**Hand-over after the visit: bare Z axis for router builders**

The customer is a small specialist maker that sells CNC router parts through dealers. Their buyers now fit 3 hp spindles and cut aluminium, and the light slides on the market chatter. They want a stiff, powered vertical slide, sold without a motor, that bolts between gantry and spindle. They expect to sell 150 a year.

**What it must do**
- Travel: 229 mm (9 in) between its stops.
- Carry 10 kg of spindle and clamp, with the spindle's axis about 70 mm ahead of the mounting face.
- Push down with 1,100 N when the motor gives 1 N m, and take 500 N sideways at the mounting face.
- Rapid moves at 5 m/min.
- Survive a 3 N m motor stalled against either end.

**What it must fit**
- Motor: NEMA 23, spigot 38.1 mm, four M5 on a 47.14 mm square, shaft 8 mm and 21 mm long.
- Gantry carriage: flat, behind the lowest 190 mm only. Some have M6 threads in two columns 60 mm apart, three at 40 mm pitch. Others pass M5 screws from behind, two columns 95 mm apart, four at 35 mm pitch.
- Spindle clamps: M8 screws at 25 mm pitch up the slide. Column spacing is ours to set.
- Owners also hang dust shoes and hoses at the sides with M6 screws.

**Limits**
- 500 mm high over the whole travel, 225 mm wide, 80 mm deep, all without the motor.
- 13 kg, so that one person can lift it into place.
- Wood dust and aluminium chips all round. Greasing must be possible with the axis on the machine.

**Money and means**
Works cost should stay near 650 US dollars, so that dealers keep their margin. The maker has saws, lathes, machining centres, a press brake, welding and printers. Foundries, moulders, platers, heat treaters and motion-parts distributors are within reach.

## Design

## What the cut and the motor ask

- **Plunge:** 1,100 N acts on the spindle's axis, 70 mm ahead of the mounting face. This pitches the slide and matters more than the 10 kg.
- **Stall:** a screw of 5 mm lead at 90% efficiency gives 2π × 3 N m × 0.9 / 0.005 m = 3.4 kN. I use 3.5 kN for every piece in the thrust path.
- **Holding:** spindle and moving parts come to about 14 kg, or 0.11 N m at the screw (137 N × 5 mm / 2π).

## Which half moves, and what drives it

| Choice | Taken | Rejected, and why |
|---|---|---|
| Moving half | Short carriage on fixed rails | 400 mm rails on the moving half sweep 400 + 229 = 629 mm, over the 500 mm limit |
| Drive | Ball screw, 5 mm lead | 10 mm lead gives 565 N at 1 N m; a trapezoidal screw at 35% efficiency gives 440 N; 2.5 mm lead needs 2,000 rpm for 5 m/min |
| Screw's place | Between the rails, behind the carriage plate | A 40 mm deep nut housing ahead of the blocks breaks the 80 mm depth |
| Rail size | 25 | Size 30 adds about 2.5 kg in rails and blocks, for load ratings that the slide doesn't need |
| Motor | In line with the screw | A folded belt drive adds pulleys, belt and tensioner; the height limit doesn't ask for it |

The 5 mm lead gives 1,130 N at 1 N m and needs 1,000 rpm for rapids.

## Keeping the spindle from pitching

Two blocks run on each rail, 84 mm between centres. The screw's axis is 34.5 mm and the tool face 72.5 mm from the gantry. The plunge therefore has a lever of 72.5 + 70 − 34.5 = 108 mm and makes 119 N m. Shared by two rails over 84 mm, that is about 710 N a block, against a rating of 26.5 kN. The second block is there for stiffness, not for load.

The rails are 111 mm apart. A 500 N side cut, 55 mm ahead of the rail seats, adds about 500 × 55 / 111 = 250 N a rail. Two blocks in a row and the travel need 2 × 84 + 229 = 397 mm, so the rails are 400 mm long.

## The screw's two ends

The upper end takes all thrust in a matched pair of 7001 angular contact bearings, rated 5.4 kN. A cover clamps the outer rings and an M12 × 1 lock nut clamps the inner ones. The lower end runs in a 6000 bearing that slides in its bore: 332 mm of thread grows about 0.08 mm over 20 K.

Bearing housing and motor flange are one bracket. A bought bearing block with a separate motor mount would need aligning on every unit. Six M5 screws hold the bracket. At 7 N m each clamps with about 7 kN, so friction at 0.15 holds 6.3 kN against the 3.5 kN stall. In the other direction the bracket's heel lies on the plate's top edge.

The coupling is rated 5 N m. It rests on the screw's shoulder with its top 21.5 mm under the motor face, where a 21 mm shaft doesn't reach it. The fitter slides it up 9.5 mm, which leaves 9.5 mm of screw and 9 mm of shaft in the hubs.

## Where the slide stops

**Down:** the nut housing meets the end of the back plate's channel on about 200 mm², so a stall presses with 18 MPa.

**Up:** the nut's screw heads meet the steel bearing cover on about 70 mm², or 50 MPa.

A boss on the lower support stays 1 mm clear of the carriage. It catches the carriage only when the nut housing is unscrewed, so that the blocks stay on their rails.

## Letting the nut find its place

The nut housing meets the tool plate through a 14 mm key that runs across. The key takes the thrust, and the housing slides along it to where the screw wants it. After chamfers the flank is about 1 × 50 mm: 22 MPa in the cut, 70 MPa if the tool jams at 3 N m.

## Pieces, at 150 a year

Castings would need patterns and would still have to be milled on every seat, so all six made pieces are cut from stock. A steel back plate would add over 4 kg, hence aluminium.

| Piece | Material | Process | What it asks of the shape |
|---|---|---|---|
| Back plate | 6061-T6, anodised | Milled from 1 in plate | 21.5 mm at its thickest; all seats cut from one side; channel corners of 6.5 mm for a 12 mm cutter |
| Tool plate | 6061-T6, anodised | Milled | Block seats, rib and key finished together |
| Motor bracket | 6061-T6, anodised | Milled from bar | Each bore cut with the face it is square to |
| Nut housing | 6061-T6, bare | Milled from bar | Bore parallel to the key's face |
| Bearing cover | C45, blackened | Milled from bar | Spigot and seal bore in one set-up |
| Lower support | C45, blackened | Milled from bar | Foot and bore in one set-up |

Guides, screw with nut, bearings, seals, collars, lock nut, coupling, nipples and fasteners are bought in standard sizes, the screw with its ends machined to order. To stay near 650 dollars, the screw is rolled, not ground, and screw and rails get no way covers.

## Getting it together, and greasing it later

1. Rails go against their ledges and are screwed down; the blocks follow.
2. Screw, nut, housing, bracket, bearings and coupling are built up on the bench. A deep socket reaches the lock nut through the 32 mm motor bore, while a 5 mm key holds the screw's lower end.
3. This drive is laid in from the front. The lower support slides in from the foot, over its bearing.
4. The tool plate goes on last, with 16 M6 and four M5 screws from the front.

With the slide up, the tool plate's lower edge is 241.5 mm above the foot, clear of every gantry screw. The block nipples point up and down past the tool plate. The nut's nipple faces backward and is reached through the openings in the back plate, above the gantry carriage.

There are no cables or hoses on the axis. Motor lead, home switch and brake belong to the router.

## Check against the brief

| Target | Verdict |
|---|---|
| 150 a year | Met: no tooling beyond fixtures |
| Travel 229 mm | Met: 93 up + 136 down |
| 500 × 225 × 80 mm | Met: 451 × 200 × 72.5; the height includes grease nipples that hang 8 mm below the foot at the bottom |
| 13 kg | About 10 kg, added up from the pieces; to be weighed |
| 10 kg payload | Met: 98 N, under a tenth of the plunge that puts 710 N on a block rated 26.5 kN |
| 1,100 N down at 1 N m | 1,130 N calculated, before the drag of seals and preloaded bearings, which must be worked out; thin margin, to be tested |
| 500 N sideways | Met for load: 250 N a rail in lift and 250 N sideways, against 26.5 kN a block; stiffness to be tested, once the back plate's bending above the gantry carriage is calculated |
| 5 m/min | 1,000 rpm; to be tested with the chosen motor |
| 3 N m stall at either end | Met at bracket and stops: 3.5 kN against 6.3 kN at the bracket; 18 and 50 MPa at the stops, where 6061-T6 yields at about 240 MPa and C45 above that. The bearings' 5.4 kN is a dynamic rating, so their static one must be checked for the stall |
| Motor, gantry, clamp and side fittings | Met, with the coupling slid up for a 21 mm shaft |
| Greasing in place | Met for blocks and nut; the thrust bearings have no nipple |
| Dust and chips | Blocks, nut and bearings are sealed; screw and rails are open; to be tested |
| 650 dollars | Not costed, so parts and machine hours must be priced before release; served by stock-cut pieces, standard guides, a rolled screw and no way covers |

The screw runs back under load, so without power the spindle sinks unless the motor has a brake, and the cutter can come down on a hand. The slide's instructions must therefore call for a motor with a brake that grips when power goes and holds at least 0.5 N m, over four times the 0.11 N m that spindle and moving parts put on the screw. The customer has yet to be asked whether its buyers' motors have such a brake.

Open points and trade-offs:
- Neither stop has a buffer. A hit at rapid speed may reach 7 kN, or 35 MPa at the lower stop, and more than the 6.3 kN of friction that holds the bracket, which could slip; this is an estimate to be tested. It stays open: the bracket needs dowel pins into the back plate, which aren't in the model yet, and the thrust bearings' static rating must be checked at 7 kN. The router's home switch and soft limits must keep the slide off both stops.
- A 6.35 mm motor shaft needs another coupling hub.
- The M8 holes go through, with blocks, nut and screw behind them, so clamp screws must not reach past the 15 mm plate; the instructions have to give this limit.

design.py (build123d, millimetres) builds the pieces and their assembly, and ends with product, the parts list, where each made piece names the folder of its shop programs. Its other words: bodies: what moves as one, the first standing still; joins: how the copies of a body hold; joints: a tree, each at 0 in the pose drawn; flexible: thin and springy; stops: copies that meet at the end of a range; couples: gears, screws, belts and cables; order: each copy with the way it comes from, and how far; show: about six seconds of the product at work; stands: false if it is held, hung or bolted down; mounted: what a wall, door or bench holds; part_of: the larger machine; carries: the load of its use; yearly: how many are made in a year; spec: the ratings, loads, sizes and flows of such a product; drives: what moves each axis; tools: tool points with their payload; unit: two parts of one bought reducer or screw. Part 1 of 2:

FILE: design.py
"""Heavy-duty Z slide for a CNC router: two size 25 rails, four blocks, a 16 x 5 ball screw, 229 mm of stroke."""

import math

from build123d import *


# Plates, rails and screw supports are built lying down: X along the stroke, Y across, Z away from the gantry.
BED = Plane(origin=(0, 0, 0), x_dir=(0, 0, 1), z_dir=(-1, 0, 0)).location
UP = (Align.CENTER, Align.CENTER, Align.MIN)
DOWN = (Align.CENTER, Align.CENTER, Align.MAX)
SIDES = (-1, 1)

# Metric screws: pitch, clearance hole, counterbore
PITCH = {3: 0.5, 4: 0.7, 5: 0.8, 6: 1, 8: 1.25}
CLEAR = {3: 3.4, 5: 5.5, 6: 6.6}
CBORE = {3: 6, 5: 10, 6: 11}
CORE = {3: 2.5, 4: 3.3, 5: 4.2, 6: 5, 8: 6.8}
DRILL_POINT = 118
EDGE = 0.5  # chamfer on plate edges and lead-in of bores
LEAD_IN = 1  # of the back plate's seats and channel
CORNER = 6.5  # inside corners, for a 12 mm cutter
STROKE = 229

# Rails and blocks, size 25, accuracy class H
RAIL_L, RAIL_W, RAIL_H, RAIL_WAIST = 400, 23, 22, 16.6
RAIL_Y = 55.5
RAIL_FOOT = 2
RAIL_FIRST_HOLE, RAIL_PITCH, RAIL_SCREWS = 25, 60, 7
RAIL_HOLE, RAIL_SINK = 7, 9
RAIL_CAP_D, RAIL_CAP_T = 11.2, 2.8  # C6 caps, 0.2 tight
BLOCK_L, BLOCK_STEEL, BLOCK_W, BLOCK_H, BLOCK_GAP = 84, 58, 48, 40, 5.5
BLOCK_HOLES, BLOCK_THREAD = 35, 8
BLOCK_DATUM, BLOCK_RELIEF, BLOCK_PLAY = 8, 0.3, 0.1
BLOCK_TURNS = (180, 0, 180, 180)  # the datum strips of the +Y rail's blocks face the tool plate's rib
CAP_T, CAP_W, CAP_TOP = 9.5, 47, 35.5
END_SEAL_T, END_SEAL_W, END_SEAL_TOP = 2.5, 46.5, 35
SIDE_SEAL_W, SIDE_SEAL_T = 7, 1
PORT_H, PORT_DEPTH, SIDE_PORT = 30, 5, 4.5
SEAL_SCREW_Y, SEAL_SCREW_H, SEAL_SCREW_L = 17, 20, 16

# Back plate
PLATE_L, PLATE_W, WEB = 432, 146, 10.5
PLATE_SHOULDER, PLATE_TOP_W = 410, 64
PLATE_TOP_CHAMFER, PLATE_FOOT_CHAMFER = 6, 4
PAD_H, PAD_INSET = 17.5, 2
LEDGE_H = 4  # the shoulder that each rail is set against
# The nut housing runs in the channel, whose lower end is the bottom stop: 200 mm2 of solid plate, pressed with 18 MPa
# by the 3.5 kN of a 3 N m motor at stall, and with 35 MPa by the 7 kN of a hit at rapid speed.
CHANNEL_W, CHANNEL_H = 55, 13.5
# Bracket and lower support lie against their seats' +Y walls, which are cut with the rails' ledges. Along the screw
# the bracket's heel lies on the plate's top edge, and the support against its seat's end.
SEAT_H, SEAT_PLAY = 9.5, 0.4
SEAT_RELIEF_D, SEAT_RELIEF_IN = 10, 3  # room for the support's corners
WINDOW_AT, WINDOW_L, WINDOW_W, WINDOW_R = 405, 46, 32, 7
FIELDS_AT, FIELD, FIELD_RIB = (231, 314.5), 77, 7.5
GRID_PITCH, GRID_DEPTH = 2.25, 0.03  # crossed ball-mill passes on the gantry face are cut but not drawn
GANTRY_THREAD, GANTRY_SINK = 12, 6.5  # depths of the gantry holes' threads, and of their counterbores below the channel's floor
GANTRY_TAPPED = [
    *[(64 + 35 * k, s * 47.5) for k in range(4) for s in SIDES],
    *[(45 + 60 * k, s * 50) for k in range(2) for s in SIDES],
    *[(30 + 30.5 * k, s * 67) for k in range(4) for s in SIDES],
    *[(7, s * 35) for s in SIDES],
    (160, 65), (176, 65),
]
GANTRY_M5 = [(x + k * 11, s * 15) for x in (78, 168) for k in range(2) for s in SIDES]
GANTRY_M6 = [(32 + 40 * k, s * 30) for k in range(3) for s in SIDES]

# Screw supports: BK12 and BF12 sizes
AXIS_H, SUPPORT_W, SUPPORT_H, SUPPORT_TOP_W, SUPPORT_Y = 25, 60, 43, 34, 23
SUPPORT_AT, SUPPORT_L, SUPPORT_SHOULDER, SUPPORT_SPOT, SUPPORT_CHAMFER = 12, 20, 32.5, 1, 1.5
SUPPORT_CROSS_H = (7, 25)
# The boss stays 1 mm clear of the tool plate at the bottom stop. With the nut housing unscrewed it catches the plate,
# so that the blocks stay on their rails: it bears 140 N of weight, and none of the screw's thrust.
BOSS_D, BOSS_H, BOSS_BEVEL, BOSS_TAPER = 11, 8, 3, 30

# Motor bracket, in one with the fixed bearing's housing; the flange is NEMA 23
BRACKET_AT, BRACKET_L, BEARING_BLOCK_L, FLANGE_T, FLANGE_W = 353, 90, 25, 12, 60
FLANGE_FRONT_CHAMFER, FLANGE_BACK_CHAMFER = 3, 2
WALL_H, GUSSET, GUSSET_R, EAVES_H = 27.5, 10, 5.5, 36.5
BRACKET_WINDOW_L = 45
BLOCK_SCREWS_AT, BLOCK_SCREW_GRIP = (8.5, 21.5), 31.5
WALL_SCREW_AT, WALL_SCREW_GRIP = 52.5, 21.5
MOTOR_SPIGOT, MOTOR_PILOT_PLAY, MOTOR_PILOT_DEPTH, MOTOR_SQUARE, MOTOR_THREAD = 38.1, 0.1, 3, 47.14, 7
MOTOR_BORE = 32  # passes the coupling, and a deep socket for the lock nut

# Fixed bearing: a pair of 7001 between collars
FIXED_D, FIXED_OD, BEARING_W = 12, 28, 8
FLOAT_D, FLOAT_OD = 10, 26
COVER_W, COVER_T, COVER_R, COVER_SPIGOT, COVER_FIT = 34, 4.5, 3, 3, 0.05
COVER_GAP = 0.5  # the cover stands off the block, so that its screws clamp the outer rings
COVER_SQUARE, COVER_SINK, COVER_THREAD = 26, 3.2, 8
COLLAR_D, COLLAR_BORE = 16, 12.03
SEAL_OD, SEAL_W, SEAL_POCKET, SEAL_HOLE = 24, 4, 4.5, 17
SEAL_OVERSIZE, SEAL_LIP = 0.2, 15.6
LOCK_AF, LOCK_T, LOCK_PITCH, LOCK_SET_ANGLE = 19, 8, 1, 135
SMALL_EDGE = 0.3

# Ball screw 16 x 5 with its flanged nut (DIN 69051)
SCREW_D, LEAD, BALL_CIRCLE, GROOVE_R = 16, 5, 16.6, 1.65
NECK_D, NECK_L = 10, 4.5  # the coupling's shoulder
STUB_D, STUB_L, LOCK_THREAD_L, FLOAT_JOURNAL = 8, 19, 10, 11
HOLD_AF, HOLD_DEPTH = 5, 6  # a hexagon socket in the lower end holds the screw against the lock nut's torque
CLIP_GROOVE_D, CLIP_GROOVE_W, CLIP_T = 9.6, 1.1, 1
NUT_D, NUT_L, NUT_FLANGE_D, NUT_FLANGE_T, NUT_FLATS, NUT_CIRCLE = 28, 50, 48, 10, 40, 38
NUT_ANGLES = (45, 90, 135, 225, 270, 315)
NUT_HEAD_H = 3.5
WIPER_D, WIPER_T = 22, 4
RETURN_D, RETURN_T, RETURNS = 9, 3, ((-12, 0), (-20, 120), (-28, 240))
OIL_THREAD, OIL_NIPPLE_L = 7.5, 6  # the port is in the flange's flat, where a gun reaches it through the braced fields
HOUSING_W, HOUSING_H, HOUSING_L, HOUSING_BEVEL = 50, 40, 40, 11
HOUSING_HOLES, HOUSING_THREAD = (24, 40), 12
HOUSING_BORE = NUT_D  # H7, the pilot for the nut's g6 body

# Jaw coupling, 25 x 30, for NEMA 23 motors of 2 to 4 N m with 8 mm shafts; a 6.35 shaft takes its maker's 6.35 hub.
# Without a motor it sits down on its shoulder, where it takes shafts 30 to 32 long. For the standard shaft, 21 long,
# it slides 9.5 up the stub, until a rule under the motor flange meets its top: 9.5 of the stub and 9 of the shaft
# are then in the hubs, both past their clamp screws, and longer shafts run on into the spider's bore.
HUB_D, HUB_L, JAW_L, JAW_BORE = 25, 10.5, 8.5, 14
SPIDER_T, SPIDER_SQUEEZE = 9, 0.04
SPIDER_BORE, PETAL_AT, PETAL_L, PETAL_W = 8.5, 9.4, 7.8, 4.8
MOTOR_SHAFT = 8
SLIT, CLAMP_R, CLAMP_SEAT = 1, 8.5, 3
HUB_ANGLE = 75

# Tool plate
TOOL_W, TOOL_L, TOOL_T, WING_T = 200, 146, 15, 9
TOOL_TOP_W, TOOL_SLOPE, TOOL_CORNER = 124, 20, 4
LAND_W, LAND_L, LAND_CORNER = 159, 134, 3
LAND_CHAMFER = (4, 7.5)  # along and across, as the wings slope
RIB_FLOAT = 0.5  # the blocks of one rail bear on the rib, those of the other float
# A key across the rib takes the thrust from the nut housing, which slides along it to the place that the screw gives.
# Seats for rails and supports are finished in one set-up, as are those for blocks and housing, so the nut's height
# comes within about 0.05 of the screw's, which its own play takes up.
KEY_W, KEY_H, KEY_PLAY, KEYWAY_H = 14, 2, 0.05, 2.5
RELIEF_AT, RELIEF_W, RELIEF_H = 28, 18, 1  # the rib clears the nut's flange
WING_HOLES = [(x, s * 91) for x in (-62, 22) for s in SIDES]
TOOL_ROWS, TOOL_ROW_PITCH = 5, 25  # M8 holes for the spindle clamp
TOOL_SINK = {5: 7.5, 6: 6.5}
CARRIAGE_AT = 221.5

# Sizes that follow from those above
AXIS = SEAT_H + AXIS_H
RAIL_HOLES = [(RAIL_FIRST_HOLE + k * RAIL_PITCH, s * RAIL_Y) for s in SIDES for k in range(RAIL_SCREWS)]
LEDGE_Y = RAIL_Y - RAIL_W / 2
LEDGE_TOP = PAD_H + LEDGE_H
BLOCK_TOP = PAD_H + BLOCK_H
BLOCK_END = BLOCK_STEEL / 2 + CAP_T + END_SEAL_T
SIDE_SEAL_Y = (RAIL_W + SIDE_SEAL_W) / 2 + BLOCK_PLAY
RIB_H = BLOCK_TOP - AXIS - HOUSING_H / 2
RIB_Y = (-RAIL_Y + BLOCK_W / 2 + RIB_FLOAT, RAIL_Y - BLOCK_W / 2)
SEAT_Y = (-SUPPORT_W / 2 - SEAT_PLAY, SUPPORT_W / 2)
SEAT_END = SUPPORT_AT + SUPPORT_L / 2
SEAT_RELIEFS = [(SEAT_END - SEAT_RELIEF_IN, y - s * SEAT_RELIEF_IN) for s, y in zip(SIDES, SEAT_Y)]
MOTOR_PILOT = MOTOR_SPIGOT + MOTOR_PILOT_PLAY
BLOCK_SCREWS = [(i * BLOCK_L / 2 + j * BLOCK_HOLES / 2, s * RAIL_Y + t * BLOCK_HOLES / 2) for s in SIDES for t in SIDES for i in SIDES for j in SIDES]
HOUSING_SCREWS = [(i * HOUSING_HOLES[0] / 2, s * HOUSING_HOLES[1] / 2) for i in SIDES for s in SIDES]
TOOL_TAPPED = [((k - (TOOL_ROWS - 1) / 2) * TOOL_ROW_PITCH, y) for y in (-RAIL_Y, 0, RAIL_Y) for k in range(TOOL_ROWS)]
NUT_SCREWS = [(NUT_CIRCLE / 2 * math.cos(math.radians(a)), NUT_CIRCLE / 2 * math.sin(math.radians(a))) for a in NUT_ANGLES]
COVER_SCREWS = [(i * COVER_SQUARE / 2, s * COVER_SQUARE / 2) for i in SIDES for s in SIDES]
BRACKET_SCREWS = [(x, s * SUPPORT_Y, grip) for x, grip in (*[(x, BLOCK_SCREW_GRIP) for x in BLOCK_SCREWS_AT], (WALL_SCREW_AT, WALL_SCREW_GRIP)) for s in SIDES]
HEEL_AT = PLATE_L - BRACKET_AT
FLANGE_AT = BRACKET_L - FLANGE_T
BEARING_BORE_L = COVER_SPIGOT - COVER_GAP + 2 * BEARING_W
COLLAR_L = COVER_T + COVER_SPIGOT
SHOULDER_Z = BRACKET_AT - COVER_GAP - COVER_T
BEARING_Z = SHOULDER_Z + COLLAR_L
LOCK_Z = BEARING_Z + 2 * BEARING_W + COLLAR_L
LOCK_CORNER = LOCK_AF / math.sqrt(3)
JOURNAL_L = LOCK_Z + LOCK_T - SHOULDER_Z
FLOAT_Z = SUPPORT_AT - BEARING_W / 2
THREAD_L = SHOULDER_Z - FLOAT_Z - BEARING_W
HUB_Z = SHOULDER_Z + JOURNAL_L + NECK_L
NUT_Z = CARRIAGE_AT + HOUSING_L / 2
RISE = SHOULDER_Z - (NUT_Z + NUT_FLANGE_T + NUT_HEAD_H)  # until the nut's screws meet the bearing cover
DROP = STROKE - RISE
STOP_AT = CARRIAGE_AT - DROP - HOUSING_L / 2  # where the nut housing meets the channel's end


# Outlines are lists of corners (x, y) or (x, y, radius), counter-clockwise.
def both_sides(half):
    """An outline from its half on the -Y side."""
    return [*half, *[(x, -y, *r) for x, y, *r in reversed(half)]]


def oblong(x0, x1, y0, y1, radius=0):
    return [(x0, y0, radius), (x1, y0, radius), (x1, y1, radius), (x0, y1, radius)]


def turned(corners, angle, x0=0):
    c, s = math.cos(math.radians(angle)), math.sin(math.radians(angle))
    return [(x0 + c * x - s * y, s * x + c * y, *r) for x, y, *r in corners]


def plate_outline():
    y, top = PLATE_W / 2, PLATE_TOP_W / 2
    return both_sides([
        (0, -y + PLATE_FOOT_CHAMFER), (PLATE_FOOT_CHAMFER, -y),
        (PLATE_SHOULDER - PLATE_TOP_CHAMFER, -y), (PLATE_SHOULDER, -y + PLATE_TOP_CHAMFER),
        (PLATE_SHOULDER, -top - (PLATE_L - PLATE_SHOULDER), CORNER), (PLATE_L, -top),
    ])


def pad_outline():
    """The raised field that carries the rails: it follows the plate's edge."""
    y, x0, x1 = PLATE_W / 2 - PAD_INSET, PAD_INSET, PLATE_SHOULDER - PAD_INSET
    foot, top = PLATE_FOOT_CHAMFER - 1, PLATE_TOP_CHAMFER - 1
    return both_sides([(x0, -y + foot), (x0 + foot, -y), (x1 - top, -y), (x1, -y + top)])


def plate_windows():
    """The coupling's window and the four triangles of each braced field."""
    apex, half = FIELD_RIB / math.sqrt(2), FIELD / 2
    triangle = [(apex, 0, WINDOW_R), (half, apex - half, WINDOW_R), (half, half - apex, WINDOW_R)]
    window = oblong(WINDOW_AT - WINDOW_L / 2, WINDOW_AT + WINDOW_L / 2, -WINDOW_W / 2, WINDOW_W / 2, WINDOW_R)
    return [window, *[turned(triangle, a, x) for x in FIELDS_AT for a in range(0, 360, 90)]]


def channel_outline():
    return oblong(STOP_AT, PLATE_L + 2 * CORNER, -CHANNEL_W / 2, CHANNEL_W / 2, CORNER)


def support_seat():
    """The support slides in from the plate's foot, through a flared mouth."""
    (y0, y1), throat, flare = SEAT_Y, PAD_INSET + LEAD_IN, 2 * CORNER
    return [(throat - flare, y0 - flare), (throat, y0), (SEAT_END, y0, CORNER), (SEAT_END, y1, CORNER), (throat, y1), (throat - flare, y1 + flare)]


def bracket_seat():
    return oblong(BRACKET_AT - CORNER, PLATE_L + 2 * CORNER, *SEAT_Y, CORNER)


def tool_outline():
    x, y = TOOL_L / 2, TOOL_W / 2
    return both_sides([(-x, -y, TOOL_CORNER), (x - TOOL_SLOPE, -y, TOOL_CORNER), (x, -TOOL_TOP_W / 2)])


def land_outline():
    x, y = LAND_L / 2, LAND_W / 2
    return both_sides([(-x, -y, LAND_CORNER), (x - LAND_CHAMFER[0], -y), (x, -y + LAND_CHAMFER[1])])


def bracket_side():
    """Along the screw and above the seat: bearing block, gusset, wall, gusset, motor flange with its heel."""
    back, front = AXIS_H - FLANGE_W / 2, AXIS_H + FLANGE_W / 2
    return [
        (0, 0), (HEEL_AT, 0), (HEEL_AT, back), (BRACKET_L, back), (BRACKET_L, front), (FLANGE_AT, front),
        (FLANGE_AT, WALL_H + GUSSET, GUSSET_R), (FLANGE_AT - GUSSET, WALL_H, GUSSET_R),
        (BEARING_BLOCK_L + GUSSET, WALL_H, GUSSET_R), (BEARING_BLOCK_L, WALL_H + GUSSET, GUSSET_R),
        (BEARING_BLOCK_L, SUPPORT_H), (0, SUPPORT_H),
    ]


def bracket_window():
    return oblong(BEARING_BLOCK_L, BEARING_BLOCK_L + BRACKET_WINDOW_L, -SUPPORT_TOP_W / 2, SUPPORT_TOP_W / 2, CORNER)


def housing_outline():
    """Seen along the screw; the bevelled side faces the back plate."""
    x, y = HOUSING_H / 2, HOUSING_W / 2
    return both_sides([(-x, -y), (x - HOUSING_BEVEL, -y), (x, -y + HOUSING_BEVEL)])


def face_of(corners):
    """The sketch of an outline, with its corners rounded."""
    with BuildSketch() as sketch:
        Polygon(*[c[:2] for c in corners], align=None)
        for x, y, *radius in corners:
            if radius and radius[0]:
                fillet(sketch.vertices().sort_by_distance((x, y, 0))[0], radius[0])
    return sketch.sketch


def core_depth(d, thread):
    """A blind hole is drilled three pitches past its thread."""
    return thread + 3 * PITCH[d]


def blind_thread(d, thread):
    """What drill and tap take out of a blind hole, from z = 0 downward."""
    r, deep = CORE[d] / 2, core_depth(d, thread)
    tip = deep + r / math.tan(math.radians(DRILL_POINT / 2))
    with BuildPart() as hole:
        with BuildSketch(Plane.XZ):
            Polygon((0, 0), (0, -tip), (r, -deep), (r, -thread), (d / 2, -thread), (d / 2, 0), align=None)
        revolve(axis=Axis.Z)
    return hole.part


def stepped_bore(*steps):
    """A bore from z = 0 downward through (diameter, depth) steps, with a lead-in at its mouth."""
    r, top = steps[0][0] / 2, -EDGE
    points = [(0, 0), (r + EDGE, 0)]
    for d, depth in steps:
        points += [(d / 2, top), (d / 2, -depth)]
        top = -depth
    with BuildPart() as bore:
        with BuildSketch(Plane.XZ):
            Polygon(*reversed([*points, (0, top)]), align=None)
        revolve(axis=Axis.Z)
    return bore.part


def circles(part, radius):
    return part.edges().filter_by(GeomType.CIRCLE).filter_by(lambda e: abs(e.radius - radius) < 1e-4)


# ---------------------------------------------------------------- made pieces
def make_back_plate():
    outline, windows = face_of(plate_outline()), [face_of(w) for w in plate_windows()]
    pad, channel = face_of(pad_outline()), face_of(channel_outline())
    lower_seat, upper_seat = face_of(support_seat()), face_of(bracket_seat())
    gantry_hole = blind_thread(5, GANTRY_THREAD)
    with BuildPart() as plate:
        with BuildSketch():
            add(outline)
            add(windows, mode=Mode.SUBTRACT)
        extrude(amount=WEB)
        chamfer(plate.edges().group_by(Axis.Z)[0], EDGE)
        with BuildSketch(Plane.XY.offset(WEB)):
            add(pad)
            add(windows, mode=Mode.SUBTRACT)
        extrude(amount=LEDGE_TOP - WEB)
        with BuildSketch(Plane.XY.offset(PAD_H)):  # rail seats, each with a ledge on its inner side
            with Locations(*[(PLATE_L / 2, s * (LEDGE_Y + PLATE_W / 4)) for s in SIDES]):
                Rectangle(PLATE_L, PLATE_W / 2)
        extrude(amount=LEDGE_H, mode=Mode.SUBTRACT)
        with BuildSketch(Plane.XY.offset(CHANNEL_H)):
            add(channel)
        extrude(amount=LEDGE_TOP - CHANNEL_H, mode=Mode.SUBTRACT)
        with BuildSketch(Plane.XY.offset(SEAT_H)):
            add([lower_seat, upper_seat])
            with Locations(*SEAT_RELIEFS):
                Circle(SEAT_RELIEF_D / 2)
        extrude(amount=LEDGE_TOP - SEAT_H, mode=Mode.SUBTRACT)
        for pocket in (channel, upper_seat):  # lead-ins for nut housing and bracket
            with BuildSketch(Plane.XY.offset(LEDGE_TOP - LEAD_IN)):
                add(pocket)
            extrude(amount=LEAD_IN, taper=-45, mode=Mode.SUBTRACT)
        with Locations(*RAIL_HOLES, *[(SUPPORT_AT, s * SUPPORT_Y) for s in SIDES]):  # M6 through
            Hole(6 / 2)
        with Locations(*[(BRACKET_AT + x, y) for x, y, _ in BRACKET_SCREWS]):  # M5 through
            Hole(5 / 2)
        for d, spots in ((5, GANTRY_M5), (6, GANTRY_M6)):  # heads sunk below the nut housing's path
            with Locations(*[(x, y, LEDGE_TOP) for x, y in spots]):
                CounterBoreHole(CLEAR[d] / 2, CBORE[d] / 2, LEDGE_TOP - CHANNEL_H + GANTRY_SINK, LEDGE_TOP)
        with Locations(*[Pos(x, y) * Rot(180, 0, 0) for x, y in GANTRY_TAPPED]):  # M5, from the gantry face
            add(gantry_hole, mode=Mode.SUBTRACT)
    return plate.part


def make_tool_plate():
    """The origin is the middle of the face that lies on the blocks."""
    outline, land = face_of(tool_outline()), face_of(land_outline())
    rib_middle, rib_width = sum(RIB_Y) / 2, RIB_Y[1] - RIB_Y[0]
    with BuildPart() as plate:
        with BuildSketch(Plane.XY.offset(TOOL_T - WING_T)):
            add(outline)
        extrude(amount=WING_T)
        chamfer(plate.edges().group_by(Axis.Z)[-1], EDGE)
        with BuildSketch():
            add(land)
        extrude(amount=TOOL_T - WING_T)
        with BuildSketch():  # the rib carries the nut housing
            with Locations((0, rib_middle)):
                Rectangle(LAND_L, rib_width)
        extrude(amount=-RIB_H)
        with Locations((0, rib_middle, -RIB_H)):
            Box(KEY_W, rib_width, KEY_H, align=DOWN)
        chamfer(plate.edges().filter_by(Axis.Y).group_by(Axis.Z)[0], EDGE)
        with Locations((RELIEF_AT, rib_middle, -RIB_H)):
            Box(RELIEF_W, rib_width, RELIEF_H, align=UP, mode=Mode.SUBTRACT)
        for d, spots in ((6, BLOCK_SCREWS), (5, HOUSING_SCREWS)):
            with Locations(*[(x, y, TOOL_T) for x, y in spots]):
                CounterBoreHole(CLEAR[d] / 2, CBORE[d] / 2, TOOL_SINK[d], TOOL_T + RIB_H)
        with Locations(*WING_HOLES):
            Hole(CLEAR[6] / 2)
        with Locations(*TOOL_TAPPED):  # M8 through
            Hole(8 / 2)
    return plate.part


def make_motor_bracket():
    """The origin is on the seat, under the bearing block's lower face."""
    side, window = face_of(bracket_side()), face_of(bracket_window())
    y = SUPPORT_W / 2
    bearing_bore = stepped_bore((FIXED_OD, BEARING_BORE_L), (SEAL_OD, BEARING_BORE_L + SEAL_POCKET), (SEAL_HOLE, BEARING_BLOCK_L))
    motor_bore = stepped_bore((MOTOR_PILOT, MOTOR_PILOT_DEPTH), (MOTOR_BORE, BRACKET_L - BEARING_BLOCK_L - BRACKET_WINDOW_L + CORNER))
    cover_hole, motor_hole = blind_thread(3, COVER_THREAD), blind_thread(5, MOTOR_THREAD)
    with BuildPart() as bracket:
        with BuildSketch(Plane.XZ):
            add(side)
        extrude(amount=y, both=True)
        chamfer(bracket.edges().filter_by(Axis.X).group_by(Axis.Z)[-1], FLANGE_FRONT_CHAMFER)
        chamfer(bracket.edges().filter_by(Axis.X).group_by(Axis.Z)[0], FLANGE_BACK_CHAMFER)
        chamfer(bracket.edges().group_by(Axis.X)[-1], EDGE)
        with BuildSketch(Plane.YZ):  # the bearing block's sloping shoulders
            Polygon((SUPPORT_TOP_W / 2, SUPPORT_H), (y, EAVES_H), (y, SUPPORT_H), align=None)
            mirror(about=Plane.YZ)
        extrude(amount=BEARING_BLOCK_L + GUSSET, mode=Mode.SUBTRACT)
        with BuildSketch():
            add(window)
        extrude(amount=SUPPORT_H, mode=Mode.SUBTRACT)
        with Locations(Pos(0, 0, AXIS_H) * Rot(0, -90, 0)):
            add(bearing_bore, mode=Mode.SUBTRACT)
            with Locations(*COVER_SCREWS):
                add(cover_hole, mode=Mode.SUBTRACT)
        with Locations(Pos(BRACKET_L, 0, AXIS_H) * Rot(0, 90, 0)):
            add(motor_bore, mode=Mode.SUBTRACT)
            with Locations(*[(MOTOR_SQUARE / 2, s * MOTOR_SQUARE / 2) for s in SIDES]):  # M5, blind over the heel
                add(motor_hole, mode=Mode.SUBTRACT)
            with Locations(*[(-MOTOR_SQUARE / 2, s * MOTOR_SQUARE / 2) for s in SIDES]):  # M5 through
                Cylinder(5 / 2, FLANGE_T, align=DOWN, mode=Mode.SUBTRACT)
        for x, across, grip in BRACKET_SCREWS:
            with Locations((x, across, SUPPORT_H)):
                CounterBoreHole(CLEAR[5] / 2, CBORE[5] / 2, SUPPORT_H - grip, SUPPORT_H)
    return bracket.part


def make_bearing_cover():
    """The outer face is on z = 0; the spigot clamps the bearings' outer rings."""
    bore = stepped_bore((SEAL_OD, SEAL_POCKET), (SEAL_HOLE, COLLAR_L))
    with BuildPart() as cover:
        with BuildSketch():
            RectangleRounded(COVER_W, COVER_W, COVER_R)
        extrude(amount=COVER_T)
        chamfer(cover.edges().group_by(Axis.Z)[0], SMALL_EDGE)
        Cylinder((FIXED_OD - COVER_FIT) / 2, COLLAR_L, align=UP)
        chamfer(cover.edges().group_by(Axis.Z)[-1], SMALL_EDGE)
        with Locations((0, 0, COLLAR_L)):
            add(bore, mode=Mode.SUBTRACT)
        with Locations(*[Pos(x, y) * Rot(180, 0, 0) for x, y in COVER_SCREWS]):
            CounterBoreHole(CLEAR[3] / 2, CBORE[3] / 2, COVER_SINK, COVER_T)
    return cover.part


def make_lower_support():
    """BF12 sizes. The bore is plain: the bearing slides in it as the screw warms."""
    with BuildPart() as support:
        Box(SUPPORT_L, SUPPORT_W, SUPPORT_SHOULDER, align=UP)
        Box(SUPPORT_L, SUPPORT_TOP_W, SUPPORT_H, align=UP)
        chamfer(support.edges().filter_by(Axis.X).group_by(Axis.Z)[-1], SUPPORT_CHAMFER)
        with BuildSketch(Plane.YZ):
            with Locations((0, AXIS_H)):
                Circle(FLOAT_OD / 2)
            with Locations(*[(s * SUPPORT_Y, h) for s in SIDES for h in SUPPORT_CROSS_H]):
                Circle(CLEAR[5] / 2)
        extrude(amount=SUPPORT_L / 2, both=True, mode=Mode.SUBTRACT)
        chamfer(circles(support, FLOAT_OD / 2), EDGE)
        with Locations(*[(0, s * SUPPORT_Y, SUPPORT_SHOULDER) for s in SIDES]):
            Hole(CLEAR[6] / 2)
            Cylinder(CBORE[6] / 2, SUPPORT_SPOT, align=DOWN, mode=Mode.SUBTRACT)
        with Locations((0, 0, SUPPORT_H)):
            Cylinder(BOSS_D / 2, BOSS_H, align=UP)
        tip = support.faces().sort_by(Axis.Z)[-1]
        chamfer(tip.edges(), BOSS_BEVEL * math.tan(math.radians(BOSS_TAPER)), BOSS_BEVEL, reference=tip)
    return support.part


def make_nut_housing():
    """The screw runs along Z; the nut's flange lies on the top face, the tool plate on -X."""
    outline, hole = face_of(housing_outline()), blind_thread(5, HOUSING_THREAD)
    with BuildPart() as housing:
        with BuildSketch():
            add(outline)
            Circle(HOUSING_BORE / 2, mode=Mode.SUBTRACT)
        extrude(amount=HOUSING_L / 2, both=True)
        chamfer(circles(housing, HOUSING_BORE / 2), EDGE)
        with Locations((-HOUSING_H / 2, 0, 0)):  # the way for the tool plate's key
            Box(2 * KEYWAY_H, HOUSING_W, KEY_W + KEY_PLAY, mode=Mode.SUBTRACT)
        chamfer(housing.edges().filter_by(Axis.Y).group_by(Axis.X)[0].filter_by_position(Axis.Z, -KEY_W, KEY_W), EDGE)
        with Locations(*[(x, y, HOUSING_L / 2) for x, y in NUT_SCREWS]):
            add(hole, mode=Mode.SUBTRACT)
        with Locations(*[Pos(-HOUSING_H / 2, y, z) * Rot(0, -90, 0) for z, y in HOUSING_SCREWS]):
            add(hole, mode=Mode.SUBTRACT)
    return housing.part


# ---------------------------------------------------------------- bought pieces
# The balls of blocks, nut and bearings are not drawn
def rail_section(play=0):
    """Size 25, with four ball tracks round its head."""
    w, n, h = RAIL_W / 2, RAIL_WAIST / 2, RAIL_H
    with BuildSketch() as section:
        with BuildLine():
            Polyline((0, 0), (w - 0.8, 0), (w, 0.8), (w, 5.2), (n, 9), (n, 12.5), (n + 0.7, 13.2))
            RadiusArc((n + 0.7, 13.2), (w, 15.8), 3)
            Line((w, 15.8), (w, h - 2.7))
            RadiusArc((w, h - 2.7), (w - 2.5, h - 0.4), 3)
            Polyline((w - 2.5, h - 0.4), (w - 2.9, h), (0, h), (0, 0))
        make_face()
        mirror(about=Plane.YZ)
        if play:
            offset(amount=play, kind=Kind.INTERSECTION)
    return section.sketch


def make_rail():
    section = rail_section()
    with BuildPart() as rail:
        with BuildSketch(Plane.YZ):
            add(section)
        extrude(amount=RAIL_L)
        chamfer([e for end in (0, -1) for e in rail.edges().group_by(Axis.X)[end]], EDGE)
        with Locations(*[(x - RAIL_FOOT, 0, RAIL_H) for x, y in RAIL_HOLES if y > 0]):
            CounterBoreHole(RAIL_HOLE / 2, CBORE[6] / 2, RAIL_SINK, RAIL_H)
    return rail.part


def make_rail_cap():
    with BuildPart() as cap:
        Cylinder(RAIL_CAP_D / 2, RAIL_CAP_T, align=DOWN)
        chamfer(cap.edges().group_by(Axis.Z)[0], SMALL_EDGE)
    return cap.part


def block_section(width, top, corner, play):
    """What straddles the rail, without the holes of the seal screws."""
    channel = rail_section(play)
    with BuildSketch() as section:
        with Locations((0, BLOCK_GAP)):
            Rectangle(width, top - BLOCK_GAP, align=(Align.CENTER, Align.MIN))
        chamfer(section.vertices().group_by(Axis.Y)[-1], corner)
        chamfer(section.vertices().group_by(Axis.Y)[0], 1)
        add(channel, mode=Mode.SUBTRACT)
    return section.sketch


def side_seal_section():
    """A strip with a dovetail that slides into the block's underside."""
    return [(-SIDE_SEAL_W / 2, -SIDE_SEAL_T), (SIDE_SEAL_W / 2, -SIDE_SEAL_T), (SIDE_SEAL_W / 2, 0), (1, 0), (2, 1.5), (-2, 1.5), (-1, 0), (-SIDE_SEAL_W / 2, 0)]


def make_block_body():
    section, side_seal = block_section(BLOCK_W, BLOCK_H, EDGE, BLOCK_PLAY), face_of(side_seal_section())
    with BuildPart() as body:
        with BuildSketch(Plane.YZ):
            add(section)
            with Locations((BLOCK_W / 2, 0)):  # relieved below the ground datum strip
                Rectangle(2 * BLOCK_RELIEF, BLOCK_H - BLOCK_DATUM, align=(Align.CENTER, Align.MIN), mode=Mode.SUBTRACT)
            with Locations((-8, BLOCK_H), (8, BLOCK_H)):  # two flutes part the top into three lands
                Rectangle(8, 2 * BLOCK_RELIEF, mode=Mode.SUBTRACT)
            with Locations(*[(s * SIDE_SEAL_Y, BLOCK_GAP) for s in SIDES]):
                add(side_seal, mode=Mode.SUBTRACT)
        extrude(amount=BLOCK_STEEL / 2, both=True)
        with Locations((0, 0, BLOCK_H)):
            with GridLocations(BLOCK_HOLES, BLOCK_HOLES, 2, 2):
                Hole(6 / 2, BLOCK_THREAD + 1)
        with Locations(*[Pos(i * BLOCK_STEEL / 2, s * SEAL_SCREW_Y, SEAL_SCREW_H) * Rot(0, i * 90, 0) for i in SIDES for s in SIDES]):
            Hole(3 / 2, SEAL_SCREW_L - CAP_T)
    return body.part


def make_end_cap():
    """It turns the balls round; an M6 grease port in its face, and a blind one in each side."""
    section = block_section(CAP_W, CAP_TOP, 2.5, 3 * BLOCK_PLAY)
    with BuildPart() as cap:
        with BuildSketch(Plane.YZ):
            add(section)
            with Locations(*[(s * SEAL_SCREW_Y, SEAL_SCREW_H) for s in SIDES]):
                Circle(3 / 2, mode=Mode.SUBTRACT)
        extrude(amount=CAP_T)
        with Locations(Pos(CAP_T, 0, PORT_H) * Rot(0, 90, 0)):
            Hole(6 / 2, PORT_DEPTH)
        with Locations(*[Pos(CAP_T / 2 + 1, s * CAP_W / 2, PORT_H) * Rot(-s * 90, 0, 0) for s in SIDES]):
            Hole(SIDE_PORT / 2, PORT_DEPTH)
    return cap.part


def make_end_seal():
    section = block_section(END_SEAL_W, END_SEAL_TOP, 1.5, BLOCK_PLAY / 2)
    with BuildPart() as seal:
        with BuildSketch(Plane.YZ):
            add(section)
            with Locations(*[(s * SEAL_SCREW_Y, SEAL_SCREW_H) for s in SIDES]):
                Circle(3 / 2, mode=Mode.SUBTRACT)
            with Locations((0, PORT_H)):
                Circle(6.2 / 2, mode=Mode.SUBTRACT)
        extrude(amount=END_SEAL_T)
    return seal.part


def make_side_seal():
    section = face_of(side_seal_section())
    with BuildPart() as seal:
        with BuildSketch(Plane.YZ):
            add(section)
        extrude(amount=BLOCK_STEEL / 2, both=True)
    return seal.part


def make_seal_screw():
    head = BLOCK_L / 2 - BLOCK_END - 0.1
    with BuildPart() as screw:
        Cylinder(6 / 2, head, align=UP)
        fillet(screw.edges().group_by(Axis.Z)[-1], 0.7 * head)
        Cylinder(3 / 2, SEAL_SCREW_L, align=DOWN)
        with BuildSketch(Plane.XY.offset(head)):
            Rectangle(2.6, 0.6)
            Rectangle(0.6, 2.6)
        extrude(amount=-1.5, mode=Mode.SUBTRACT)
    return screw.part


def make_grease_nipple():
    """DIN 71412 A, M6."""
    with BuildPart() as nipple:
        with BuildSketch(Plane.XZ):
            Polygon((1.25, -5.5), (2.4, -5.5), (3, -4.9), (3, 3), (2.45, 4.4), (2.45, 5.8), (3.25, 6.8), (3.25, 7.9), (1.6, 10.5), (1, 10.5), (1, 10), (0, 10.4), (0, 3), (1.25, 3), align=None)
        revolve(axis=Axis.Z)
        with BuildSketch():
            RegularPolygon(7 / 2, 6, major_radius=False, rotation=30)
            Circle(2, mode=Mode.SUBTRACT)
        extrude(amount=3)
    return nipple.part


def make_flush_nipple():
    """M6, headless, with a funnel and a slot: it lies flush with the nut's flat, which runs close to the back plate."""
    with BuildPart() as nipple:
        Cylinder(6 / 2, OIL_NIPPLE_L, align=DOWN)
        Cone(1, 2, 1.5, align=DOWN, mode=Mode.SUBTRACT)
        Box(6, 0.8, 0.8, align=DOWN, mode=Mode.SUBTRACT)
    return nipple.part


def make_ball_screw():
    """The shoulder for the fixed bearing is on z = 0, the right-hand ball track below it."""
    with BuildPart() as turn:
        with BuildLine() as path:
            Helix(LEAD, LEAD, BALL_CIRCLE / 2)
        with BuildSketch(Plane.XZ):
            with Locations((BALL_CIRCLE / 2, 0)):
                Circle(GROOVE_R)
        sweep(path=path.wire(), is_frenet=True)
    with BuildPart() as screw:
        Cylinder(SCREW_D / 2, THREAD_L, rotation=(0, 0, 90), align=DOWN)
        with Locations(*[(0, 0, -THREAD_L + LEAD * (k - 0.7)) for k in range(int(THREAD_L / LEAD) + 2)]):
            add(turn.part, mode=Mode.SUBTRACT)
        with BuildSketch(Plane.XZ):
            j, n, s, neck, top = FIXED_D / 2, NECK_D / 2, STUB_D / 2, JOURNAL_L + NECK_L, JOURNAL_L + NECK_L + STUB_L
            Polygon((0, 0), (j, 0), (j, JOURNAL_L - EDGE), (j - EDGE, JOURNAL_L), (n, JOURNAL_L), (n, neck), (s, neck), (s, top - EDGE), (s - EDGE, top), (0, top), align=None)
            k, g, end, clip = FLOAT_D / 2, CLIP_GROOVE_D / 2, -THREAD_L - FLOAT_JOURNAL, -THREAD_L - BEARING_W
            Polygon((0, end), (k - EDGE, end), (k, end + EDGE), (k, clip - CLIP_GROOVE_W), (g, clip - CLIP_GROOVE_W), (g, clip), (k, clip), (k, -THREAD_L), (0, -THREAD_L), align=None)
        revolve(axis=Axis.Z)
        with BuildSketch(Plane.XY.offset(end)):
            RegularPolygon(HOLD_AF / 2, 6, major_radius=False)
        extrude(amount=HOLD_DEPTH, mode=Mode.SUBTRACT)
    return screw.part


def make_ball_nut():
    """The flange seats on z = 0, its flats face along X."""
    end = NUT_FLANGE_T - NUT_L
    with BuildPart() as nut:
        with BuildSketch():
            Circle(NUT_FLANGE_D / 2)
            Rectangle(NUT_FLATS, NUT_FLANGE_D, mode=Mode.INTERSECT)
            with Locations(*NUT_SCREWS):
                Circle(CLEAR[5] / 2, mode=Mode.SUBTRACT)
        extrude(amount=NUT_FLANGE_T)
        Cylinder((NUT_D - 0.02) / 2, -end, align=DOWN)
        chamfer(nut.edges().group_by(Axis.Z)[0], EDGE)
        Hole(SCREW_D / 2)
        with Locations((0, 0, NUT_FLANGE_T - WIPER_T / 2), (0, 0, end + WIPER_T / 2)):
            Cylinder(WIPER_D / 2, WIPER_T, mode=Mode.SUBTRACT)
        with Locations(*[radial(a, NUT_D / 2 - RETURN_T, z) for z, a in RETURNS]):
            Cylinder(RETURN_D / 2, RETURN_T, align=UP, mode=Mode.SUBTRACT)
        with Locations(radial(180, WIPER_D / 2 - 1, NUT_FLANGE_T - WIPER_T / 2 - EDGE)):  # for the wiper's set screw
            Cylinder(3 / 2, NUT_FLATS / 2, align=UP, mode=Mode.SUBTRACT)
        with Locations(OIL_PORT):  # the oil way, M6 at its mouth
            Cylinder(6 / 2, OIL_THREAD, align=DOWN, mode=Mode.SUBTRACT)
            Cylinder(1.5 / 2, NUT_FLATS / 2, align=DOWN, mode=Mode.SUBTRACT)
    return nut.part


def make_wiper():
    with BuildPart() as wiper:
        Cylinder(WIPER_D / 2, WIPER_T, align=UP)
        Hole((SCREW_D + 0.1) / 2)
    return wiper.part


def make_ball_return():
    with BuildPart() as insert:
        Cylinder(RETURN_D / 2, RETURN_T, align=UP)
        with Locations((0, 0, RETURN_T - NUT_D / 2)):
            Cylinder(NUT_D / 2 - 0.1, NUT_D, rotation=(0, 90, 0), mode=Mode.INTERSECT)
    return insert.part


def bearing_ring(bore, outside, inner):
    """One ring of a sealed ball bearing; the outer ring carries the seals and hides the balls."""
    r, R, w, c = bore / 2, outside / 2, BEARING_W, SMALL_EDGE
    land, rim = r + 0.32 * (R - r), R - 0.25 * (R - r)
    with BuildPart() as ring:
        with BuildSketch(Plane.XZ):
            if inner:
                Polygon((r, c), (r + c, 0), (land, 0), (land, w), (r + c, w), (r, w - c), align=None)
            else:
                lip = land + 0.05
                Polygon((lip, 0.4), (rim, 0.4), (rim, 0), (R - c, 0), (R, c), (R, w - c), (R - c, w), (rim, w), (rim, w - 0.4), (lip, w - 0.4), align=None)
        revolve(axis=Axis.Z)
    return ring.part


def make_thrust_inner_ring():
    return bearing_ring(FIXED_D, FIXED_OD, True)


def make_thrust_outer_ring():
    return bearing_ring(FIXED_D, FIXED_OD, False)


def make_floating_inner_ring():
    return bearing_ring(FLOAT_D, FLOAT_OD, True)


def make_floating_outer_ring():
    return bearing_ring(FLOAT_D, FLOAT_OD, False)


def make_shaft_seal():
    """The air side is on z = 0; rim and lip are drawn free, so they press on bore and collar."""
    r, R, w = SEAL_LIP / 2, (SEAL_OD + SEAL_OVERSIZE) / 2, SEAL_W
    with BuildPart() as seal:
        with BuildSketch(Plane.XZ):
            Polygon((r + 0.9, 0), (R - 0.3, 0), (R, 0.4), (R, w - 0.4), (R - 0.3, w), (R - 1.1, w), (R - 1.1, 1.1), (r + 1.4, 1.1), (r + 1.3, w - 0.3), (r + 0.8, w - 0.3), (r, w - 1.1), (r + 0.8, 1.1), align=None)
        revolve(axis=Axis.Z)
    return seal.part


def make_circlip():
    """DIN 471, 10 x 1, sprung into its groove."""
    inner, lug, back, wide, gap = CLIP_GROOVE_D / 2, 3.3, 1.8, 3, 2.4
    across = (gap + wide) / 2
    with BuildPart() as ring:
        with BuildSketch():
            with Locations((0, 0.2 * back)):
                Circle(inner + 0.8 * back)
            with Locations(*[(s * across, -0.6 * inner) for s in SIDES]):
                Rectangle(wide, inner + lug, align=(Align.CENTER, Align.MAX))
            Circle(inner + lug, mode=Mode.INTERSECT)
            Circle(inner, mode=Mode.SUBTRACT)
            Rectangle(gap, inner + 2 * lug, align=(Align.CENTER, Align.MAX), mode=Mode.SUBTRACT)
            with Locations(*[(s * across, -6) for s in SIDES]):
                Circle(1.5 / 2, mode=Mode.SUBTRACT)
        extrude(amount=CLIP_T)
    return ring.part


def make_collar():
    with BuildPart() as collar:
        Cylinder(COLLAR_D / 2, COLLAR_L, align=UP)
        Hole(COLLAR_BORE / 2)
        chamfer(collar.edges().filter_by(GeomType.CIRCLE), SMALL_EDGE)
    return collar.part


def make_lock_nut():
    """Hexagonal, M12 x 1, with an M4 set screw in the corner on +X; the face on z = 0 bears on the collar."""
    with BuildPart() as nut:
        Cylinder(LOCK_CORNER + SMALL_EDGE, LOCK_T, align=UP)
        chamfer(nut.edges().filter_by(GeomType.CIRCLE), 1.2)
        with BuildSketch():
            RegularPolygon(LOCK_CORNER, 6)
            Circle(FIXED_D / 2, mode=Mode.SUBTRACT)
        extrude(amount=LOCK_T, mode=Mode.INTERSECT)
        with BuildSketch(Plane.YZ):
            with Locations((0, LOCK_T / 2)):
                Circle(4 / 2)
        extrude(amount=LOCK_AF, mode=Mode.SUBTRACT)
    return nut.part


def petals(squeeze=0):
    """The spider's six crowned legs."""
    with BuildSketch() as legs:
        with PolarLocations(PETAL_AT, 6, start_angle=30):
            Ellipse(PETAL_L / 2, PETAL_W / 2 + squeeze)
    return legs.sketch


def clamp_hub(bore):
    """Three curved jaws; the slit lies on +X, between two of them, and an M3 screw draws it shut."""
    spread = HUB_D * math.tan(math.radians(30))
    sector, legs = face_of([(0, 0), (HUB_D, -spread), (HUB_D, spread)]), petals()
    with BuildPart() as hub:
        Cylinder(HUB_D / 2, HUB_L, align=UP)
        Hole(bore / 2)
        chamfer(hub.edges().group_by(Axis.Z)[0], EDGE)
        with BuildSketch(Plane.XY.offset(HUB_L)):
            with PolarLocations(0, 3, start_angle=60):
                add(sector)
            Circle(HUB_D / 2, mode=Mode.INTERSECT)
            Circle(JAW_BORE / 2, mode=Mode.SUBTRACT)
            add(legs, mode=Mode.SUBTRACT)
        extrude(amount=JAW_L)
        Box(HUB_D / 2, SLIT, HUB_L, align=(Align.MIN, Align.CENTER, Align.MIN), mode=Mode.SUBTRACT)
        with Locations(Pos(CLAMP_R, 0, HUB_L / 2) * Rot(-90, 0, 0)):
            Cylinder(3 / 2, HUB_D, mode=Mode.SUBTRACT)
            Cylinder(CLEAR[3] / 2, HUB_D / 2, align=UP, mode=Mode.SUBTRACT)
        with BuildSketch(Plane.XZ.offset(-CLAMP_SEAT)):  # the head's seat runs out at the rim
            with Locations((CLAMP_R + HUB_D / 4, HUB_L / 2)):
                SlotCenterToCenter(HUB_D / 2, CBORE[3])
        extrude(amount=-HUB_D / 2, mode=Mode.SUBTRACT)
    return hub.part


def make_screw_hub():
    return clamp_hub(STUB_D)


def make_motor_hub():
    return clamp_hub(MOTOR_SHAFT)


def make_spider():
    """Each leg is a little thicker than the gap between two jaws."""
    legs = petals(SPIDER_SQUEEZE)
    with BuildPart() as spider:
        with BuildSketch():
            Circle(JAW_BORE / 2 - 0.2)
            add(legs)
            Circle(HUB_D / 2 - 0.2, mode=Mode.INTERSECT)
            Circle(SPIDER_BORE / 2, mode=Mode.SUBTRACT)
        extrude(amount=SPIDER_T)
    return spider.part


def make_cap_screw(d, length, head=None):
    """ISO 4762; with a lower head, DIN 7984."""
    across, key = {3: (5.5, 2.5), 5: (8.5, 4), 6: (10, 5)}[d]
    head = head or d
    with BuildPart() as screw:
        Cylinder(across / 2, head, align=UP)
        chamfer(screw.edges().group_by(Axis.Z)[-1], 0.08 * d)
        Cylinder(d / 2, length, align=DOWN)
        chamfer(screw.edges().group_by(Axis.Z)[0], min(0.12 * d, 0.6))
        with BuildSketch(Plane.XY.offset(head)):
            RegularPolygon(key / 2, 6, major_radius=False)
        extrude(amount=-0.55 * head, mode=Mode.SUBTRACT)
    return screw.part


def make_set_screw(d, length):
    """ISO 4026; the origin is the middle of its top face."""
    with BuildPart() as screw:
        Cylinder(d / 2, length, align=DOWN)
        chamfer(screw.edges().group_by(Axis.Z)[0], min(0.12 * d, 0.6))
        with BuildSketch():
            RegularPolygon(d / 4, 6, major_radius=False)
        extrude(amount=-0.39 * length, mode=Mode.SUBTRACT)
    return screw.part


def make_lock_screw():
    """M4 x 5 with a brass tip; the tip's end is on z = 0."""
    with BuildPart() as screw:
        with Locations((0, 0, 0.9)):
            Cylinder(4 / 2, 4.1, align=UP)
        chamfer(screw.edges().filter_by(GeomType.CIRCLE), 0.4)
        Cylinder(1.9 / 2, 1.9, align=UP, mode=Mode.SUBTRACT)
        with BuildSketch(Plane.XY.offset(5)):
            RegularPolygon(1, 6, major_radius=False)
        extrude(amount=-2.5, mode=Mode.SUBTRACT)
    return screw.part


def make_lock_screw_tip():
    with BuildPart() as tip:
        Cylinder(1.9 / 2, 1.9, align=UP)
        chamfer(tip.edges().sort_by(Axis.Z)[0], 0.15)
    return tip.part


# ---------------------------------------------------------------- places
def radial(angle, radius, z):
    """A place whose Z points outward from the Z axis."""
    return Rot(0, 0, angle) * Pos(radius, 0, z) * Rot(0, 90, 0)


def on_screw(z, angle=0):
    return Pos(-AXIS, 0, z) * Rot(0, 0, angle)

FLIP = Rot(180, 0, 0)
TOOL_PLACE = BED * Pos(CARRIAGE_AT, 0, BLOCK_TOP)
# Each block has its nipple in the outer end, and a plug in the inner one.
BLOCKS = [BED * Pos(CARRIAGE_AT + i * BLOCK_L / 2, s * RAIL_Y, PAD_H) for s in SIDES for i in SIDES]
BLOCK_ENDS = [block * Rot(0, 0, a - 90 * i) for block, i in zip(BLOCKS, 2 * SIDES) for a in (90, 270)]
PORT = Pos(BLOCK_END, 0, PORT_H) * Rot(0, 90, 0)
OIL_PORT = radial(0, NUT_FLATS / 2, NUT_FLANGE_T / 2)
SCREW_HUB = on_screw(HUB_Z, HUB_ANGLE)
MOTOR_HUB = on_screw(HUB_Z + 2 * HUB_L + SPIDER_T, HUB_ANGLE - 60) * FLIP
CLAMP = Pos(CLAMP_R, CLAMP_SEAT, HUB_L / 2) * Rot(-90, 0, 0)
LOCK_SCREW = on_screw(LOCK_Z) * radial(LOCK_SET_ANGLE, FIXED_D / 2, LOCK_T / 2)

if __name__ == "__main__":
    rail, rail_cap, body, end_cap, end_seal = make_rail(), make_rail_cap(), make_block_body(), make_end_cap(), make_end_seal()
    side_seal, seal_screw, nipple, plug = make_side_seal(), make_seal_screw(), make_grease_nipple(), make_set_screw(6, 6)
    inner_ring, outer_ring, collar, shaft_seal = make_thrust_inner_ring(), make_thrust_outer_ring(), make_collar(), make_shaft_seal()
    wiper, ball_return = make_wiper(), make_ball_return()
    m3x8, m3x10, m5x20_low = make_cap_screw(3, 8), make_cap_screw(3, 10), make_cap_screw(5, 20, NUT_HEAD_H)
    m5x20, m5x30, m5x40 = (make_cap_screw(5, n) for n in (20, 30, 40))
    m6x16, m6x25, m6x40 = (make_cap_screw(6, n) for n in (16, 25, 40))
    assembly = Compound(children=[
        BED * make_back_plate(),  # Back plate-1
        *[BED * Pos(RAIL_FOOT, s * RAIL_Y, PAD_H) * rail for s in SIDES],  # Rail
        *[BED * Pos(x, y, PAD_H + RAIL_H - RAIL_SINK) * m6x25 for x, y in RAIL_HOLES],  # Rail screw
        *[BED * Pos(x, y, PAD_H + RAIL_H) * rail_cap for x, y in RAIL_HOLES],  # Rail cap
        *[block * Rot(0, 0, turn) * body for block, turn in zip(BLOCKS, BLOCK_TURNS)],  # Block body
        *[end * Pos(BLOCK_STEEL / 2, 0, 0) * end_cap for end in BLOCK_ENDS],  # Block end cap
        *[end * Pos(BLOCK_STEEL / 2 + CAP_T, 0, 0) * end_seal for end in BLOCK_ENDS],  # Block end seal
        *[end * Pos(0, SIDE_SEAL_Y, BLOCK_GAP) * side_seal for end in BLOCK_ENDS],  # Block bottom seal
        *[end * Pos(BLOCK_END, s * SEAL_SCREW_Y, SEAL_SCREW_H) * Rot(0, 90, 0) * seal_screw for end in BLOCK_ENDS for s in SIDES],  # Block seal screw
        *[end * PORT * nipple for end in BLOCK_ENDS[::2]],  # Grease nipple
        *[end * PORT * plug for end in BLOCK_ENDS[1::2]],  # Port plug
        BED * Pos(BRACKET_AT, 0, SEAT_H) * make_motor_bracket(),  # Motor bracket-1
        *[BED * Pos(BRACKET_AT + x, y, SEAT_H + grip) * m5x40 for x, y, grip in BRACKET_SCREWS[:4]],  # Bearing block screw
        *[BED * Pos(BRACKET_AT + x, y, SEAT_H + grip) * m5x30 for x, y, grip in BRACKET_SCREWS[4:]],  # Bracket screw
        *[on_screw(BEARING_Z + k * BEARING_W) * outer_ring for k in range(2)],  # Thrust bearing outer ring
        *[on_screw(BEARING_Z + k * BEARING_W) * inner_ring for k in range(2)],  # Thrust bearing inner ring
        on_screw(BEARING_Z - SEAL_POCKET) * shaft_seal,  # Shaft seal-1
        on_screw(BEARING_Z + 2 * BEARING_W + SEAL_POCKET) * FLIP * shaft_seal,  # Shaft seal-2
        on_screw(SHOULDER_Z) * make_bearing_cover(),  # Bearing cover-1
        *[on_screw(SHOULDER_Z + COVER_SINK) * Pos(x, y) * FLIP * m3x8 for x, y in COVER_SCREWS],  # Cover screw
        on_screw(SHOULDER_Z) * make_ball_screw(),  # Ball screw-1
        *[on_screw(z) * collar for z in (SHOULDER_Z, LOCK_Z - COLLAR_L)],  # Collar
        on_screw(LOCK_Z, LOCK_SET_ANGLE) * make_lock_nut(),  # Lock nut-1
        LOCK_SCREW * make_lock_screw(),  # Lock screw-1
        LOCK_SCREW * make_lock_screw_tip(),  # Lock screw tip-1
        SCREW_HUB * make_screw_hub(),  # Screw hub-1
        on_screw(HUB_Z + HUB_L, HUB_ANGLE) * make_spider(),  # Spider-1
        MOTOR_HUB * make_motor_hub(),  # Motor hub-1
        *[hub * CLAMP * m3x10 for hub in (SCREW_HUB, MOTOR_HUB)],  # Clamp screw
        on_screw(FLOAT_Z) * make_floating_outer_ring(),  # Floating bearing outer ring-1
        on_screw(FLOAT_Z) * make_floating_inner_ring(),  # Floating bearing inner ring-1
        on_screw(FLOAT_Z - CLIP_T) * make_circlip(),  # Circlip-1
        BED * Pos(SUPPORT_AT, 0, SEAT_H) * make_lower_support(),  # Lower support-1
        *[BED * Pos(SUPPORT_AT, s * SUPPORT_Y, SEAT_H + SUPPORT_SHOULDER - SUPPORT_SPOT) * m6x40 for s in SIDES],  # Support screw
        on_screw(NUT_Z) * make_ball_nut(),  # Ball nut-1
        *[on_screw(NUT_Z + NUT_FLANGE_T - z) * wiper for z in (WIPER_T, NUT_L)],  # Nut wiper
        *[on_screw(NUT_Z) * radial(a, NUT_D / 2 - RETURN_T, z) * ball_return for z, a in RETURNS],  # Ball return
        on_screw(NUT_Z) * radial(180, WIPER_D / 2 + 4, NUT_FLANGE_T - WIPER_T / 2 - EDGE) * make_set_screw(3, 4),  # Wiper screw-1
        on_screw(NUT_Z) * OIL_PORT * make_flush_nipple(),  # Nut nipple-1
        on_screw(CARRIAGE_AT) * make_nut_housing(),  # Nut housing-1
        *[on_screw(NUT_Z + NUT_FLANGE_T) * Pos(x, y) * m5x20_low for x, y in NUT_SCREWS],  # Nut screw
        TOOL_PLACE * make_tool_plate(),  # Tool plate-1
        *[TOOL_PLACE * Pos(x, y, TOOL_T - TOOL_SINK[6]) * m6x16 for x, y in BLOCK_SCREWS],  # Block screw
        *[TOOL_PLACE * Pos(x, y, TOOL_T - TOOL_SINK[5]) * m5x20 for x, y in HOUSING_SCREWS],  # Housing screw
    ])


# ---------------------------------------------------------------- product
def copies(name, count, first=1):
    return [f"{name}-{k}" for k in range(first, first + count)]


def thread(male, d, start, end, pitch=None):
    return {"male": male, "d": d, "pitch": pitch or PITCH[d], "from": list(start), "to": list(end)}


def made(folder, material, finish):
    return {"folder": folder, "material": material, "finish": finish}


def bought(name, material, finish, grams, threads=None):
    return {"bought": name, "material": material, "finish": finish, "grams": grams, **({"threads": threads} if threads else {})}


def screw(size, finish="blackened steel"):
    return {"bought": size, "finish": finish}


def block_parts(k):
    """The copies of guide block k, as it comes from its maker."""
    return [f"Block body-{k}", *[c for name, n in (("Block end cap", 2), ("Block end seal", 2), ("Block bottom seal", 2), ("Block seal screw", 4)) for c in copies(name, n, n * (k - 1) + 1)]]


ALUMINIUM, STEEL = "aluminium 6061-T6", "steel C45"
BLACK_ANODISED = "black anodised"
GUIDE = "profile rail and carriage 25, standard, 400 long, 26.5 kN"
BALL_SCREW = f"ball screw and nut 16 x 5, thread {THREAD_L:g} long, 13.5 kN"
THRUST_BEARING = "angular contact ball bearing 7001, 12 x 28 x 8, matched pair, 5.4 kN"
COUPLING = "jaw coupling 25 x 30, clamp hubs, bores 8 and 8, spider 98 Shore A, 5 N m"
CLAMP_THREAD = thread(False, 3, (CLAMP_R, -SLIT / 2, HUB_L / 2), (CLAMP_R, -math.sqrt((HUB_D / 2) ** 2 - CLAMP_R**2), HUB_L / 2))
LOCK_SET_SCREW = "set screw with brass tip M4 x 5, socket 2"
NUT_PARTS = ["Ball nut-1", *copies("Nut wiper", 2), *copies("Ball return", 3), "Wiper screw-1"]
FRONT, TOP, BOTTOM = [-1, 0, 0], [0, 0, 1], [0, 0, -1]


def outward(place):
    return [round(v, 4) for v in Plane(place).z_dir]


product = {
    "name": "Heavy-duty Z slide for a CNC router",
    "yearly": 150,
    "part_of": "CNC router",
    "stands": False,
    "mounted": ["Back plate-1"],
    "pieces": {
        "Back plate": made("back_plate", ALUMINIUM, BLACK_ANODISED),
        "Tool plate": made("tool_plate", ALUMINIUM, BLACK_ANODISED),
        "Motor bracket": made("motor_bracket", ALUMINIUM, "dark grey anodised"),
        "Nut housing": made("nut_housing", ALUMINIUM, "aluminium"),
        "Bearing cover": made("bearing_cover", STEEL, "blackened steel"),
        "Lower support": made("lower_support", STEEL, "blackened steel"),
        "Rail": bought(GUIDE, "bearing steel", "ground steel", 1284),
        "Block body": bought(GUIDE, "bearing steel", "ground steel", 510, [
            *[thread(False, 6, (i * BLOCK_HOLES / 2, s * BLOCK_HOLES / 2, BLOCK_H), (i * BLOCK_HOLES / 2, s * BLOCK_HOLES / 2, BLOCK_H - BLOCK_THREAD)) for i in SIDES for s in SIDES],
            *[thread(False, 3, (i * BLOCK_STEEL / 2, s * SEAL_SCREW_Y, SEAL_SCREW_H), (i * (BLOCK_STEEL / 2 + CAP_T - SEAL_SCREW_L), s * SEAL_SCREW_Y, SEAL_SCREW_H)) for i in SIDES for s in SIDES]]),
        "Block end cap": bought(GUIDE, "acetal", "black plastic", 13, [thread(False, 6, (CAP_T, 0, PORT_H), (CAP_T - PORT_DEPTH, 0, PORT_H))]),
        "Block end seal": bought(GUIDE, "rubber NBR", "#e0322a rubber", 4),
        "Block bottom seal": bought(GUIDE, "rubber NBR", "#b0342c rubber", 1),
        "Block seal screw": bought(GUIDE, "steel", "blackened steel", 1, [thread(True, 3, (0, 0, 0), (0, 0, -SEAL_SCREW_L))]),
        "Rail cap": bought(f"rail hole cap C6, {RAIL_CAP_D} x {RAIL_CAP_T}", "PA6", "black plastic", 0.3),
        "Grease nipple": bought("grease nipple M6, DIN 71412 A, straight", "zinc steel", "zinc steel", 3.1, [thread(True, 6, (0, 0, -5.5), (0, 0, 0))]),
        "Nut nipple": bought("flush grease nipple M6, headless, slotted", "zinc steel", "zinc steel", 1.1, [thread(True, 6, (0, 0, -OIL_NIPPLE_L), (0, 0, 0))]),
        "Port plug": screw("ISO4026 M6x6"),
        "Ball screw": bought(BALL_SCREW, "bearing steel", "bright steel", 490, [thread(True, SCREW_D, (0, 0, -THREAD_L), (0, 0, 0), LEAD), thread(True, FIXED_D, (0, 0, JOURNAL_L - LOCK_THREAD_L), (0, 0, JOURNAL_L), LOCK_PITCH)]),
        "Ball nut": bought(BALL_SCREW, "bearing steel", "ground steel", 220, [
            thread(False, SCREW_D, (0, 0, NUT_FLANGE_T - NUT_L + WIPER_T), (0, 0, NUT_FLANGE_T - WIPER_T), LEAD),
            thread(False, 6, OIL_PORT.position, (OIL_PORT * Pos(0, 0, -OIL_THREAD)).position)]),
        "Nut wiper": bought(BALL_SCREW, "PA6", "white plastic", 0.8),
        "Ball return": bought(BALL_SCREW, "PA6", "orange plastic", 0.2),
        "Wiper screw": bought(BALL_SCREW, "steel", "blackened steel", 0.2),
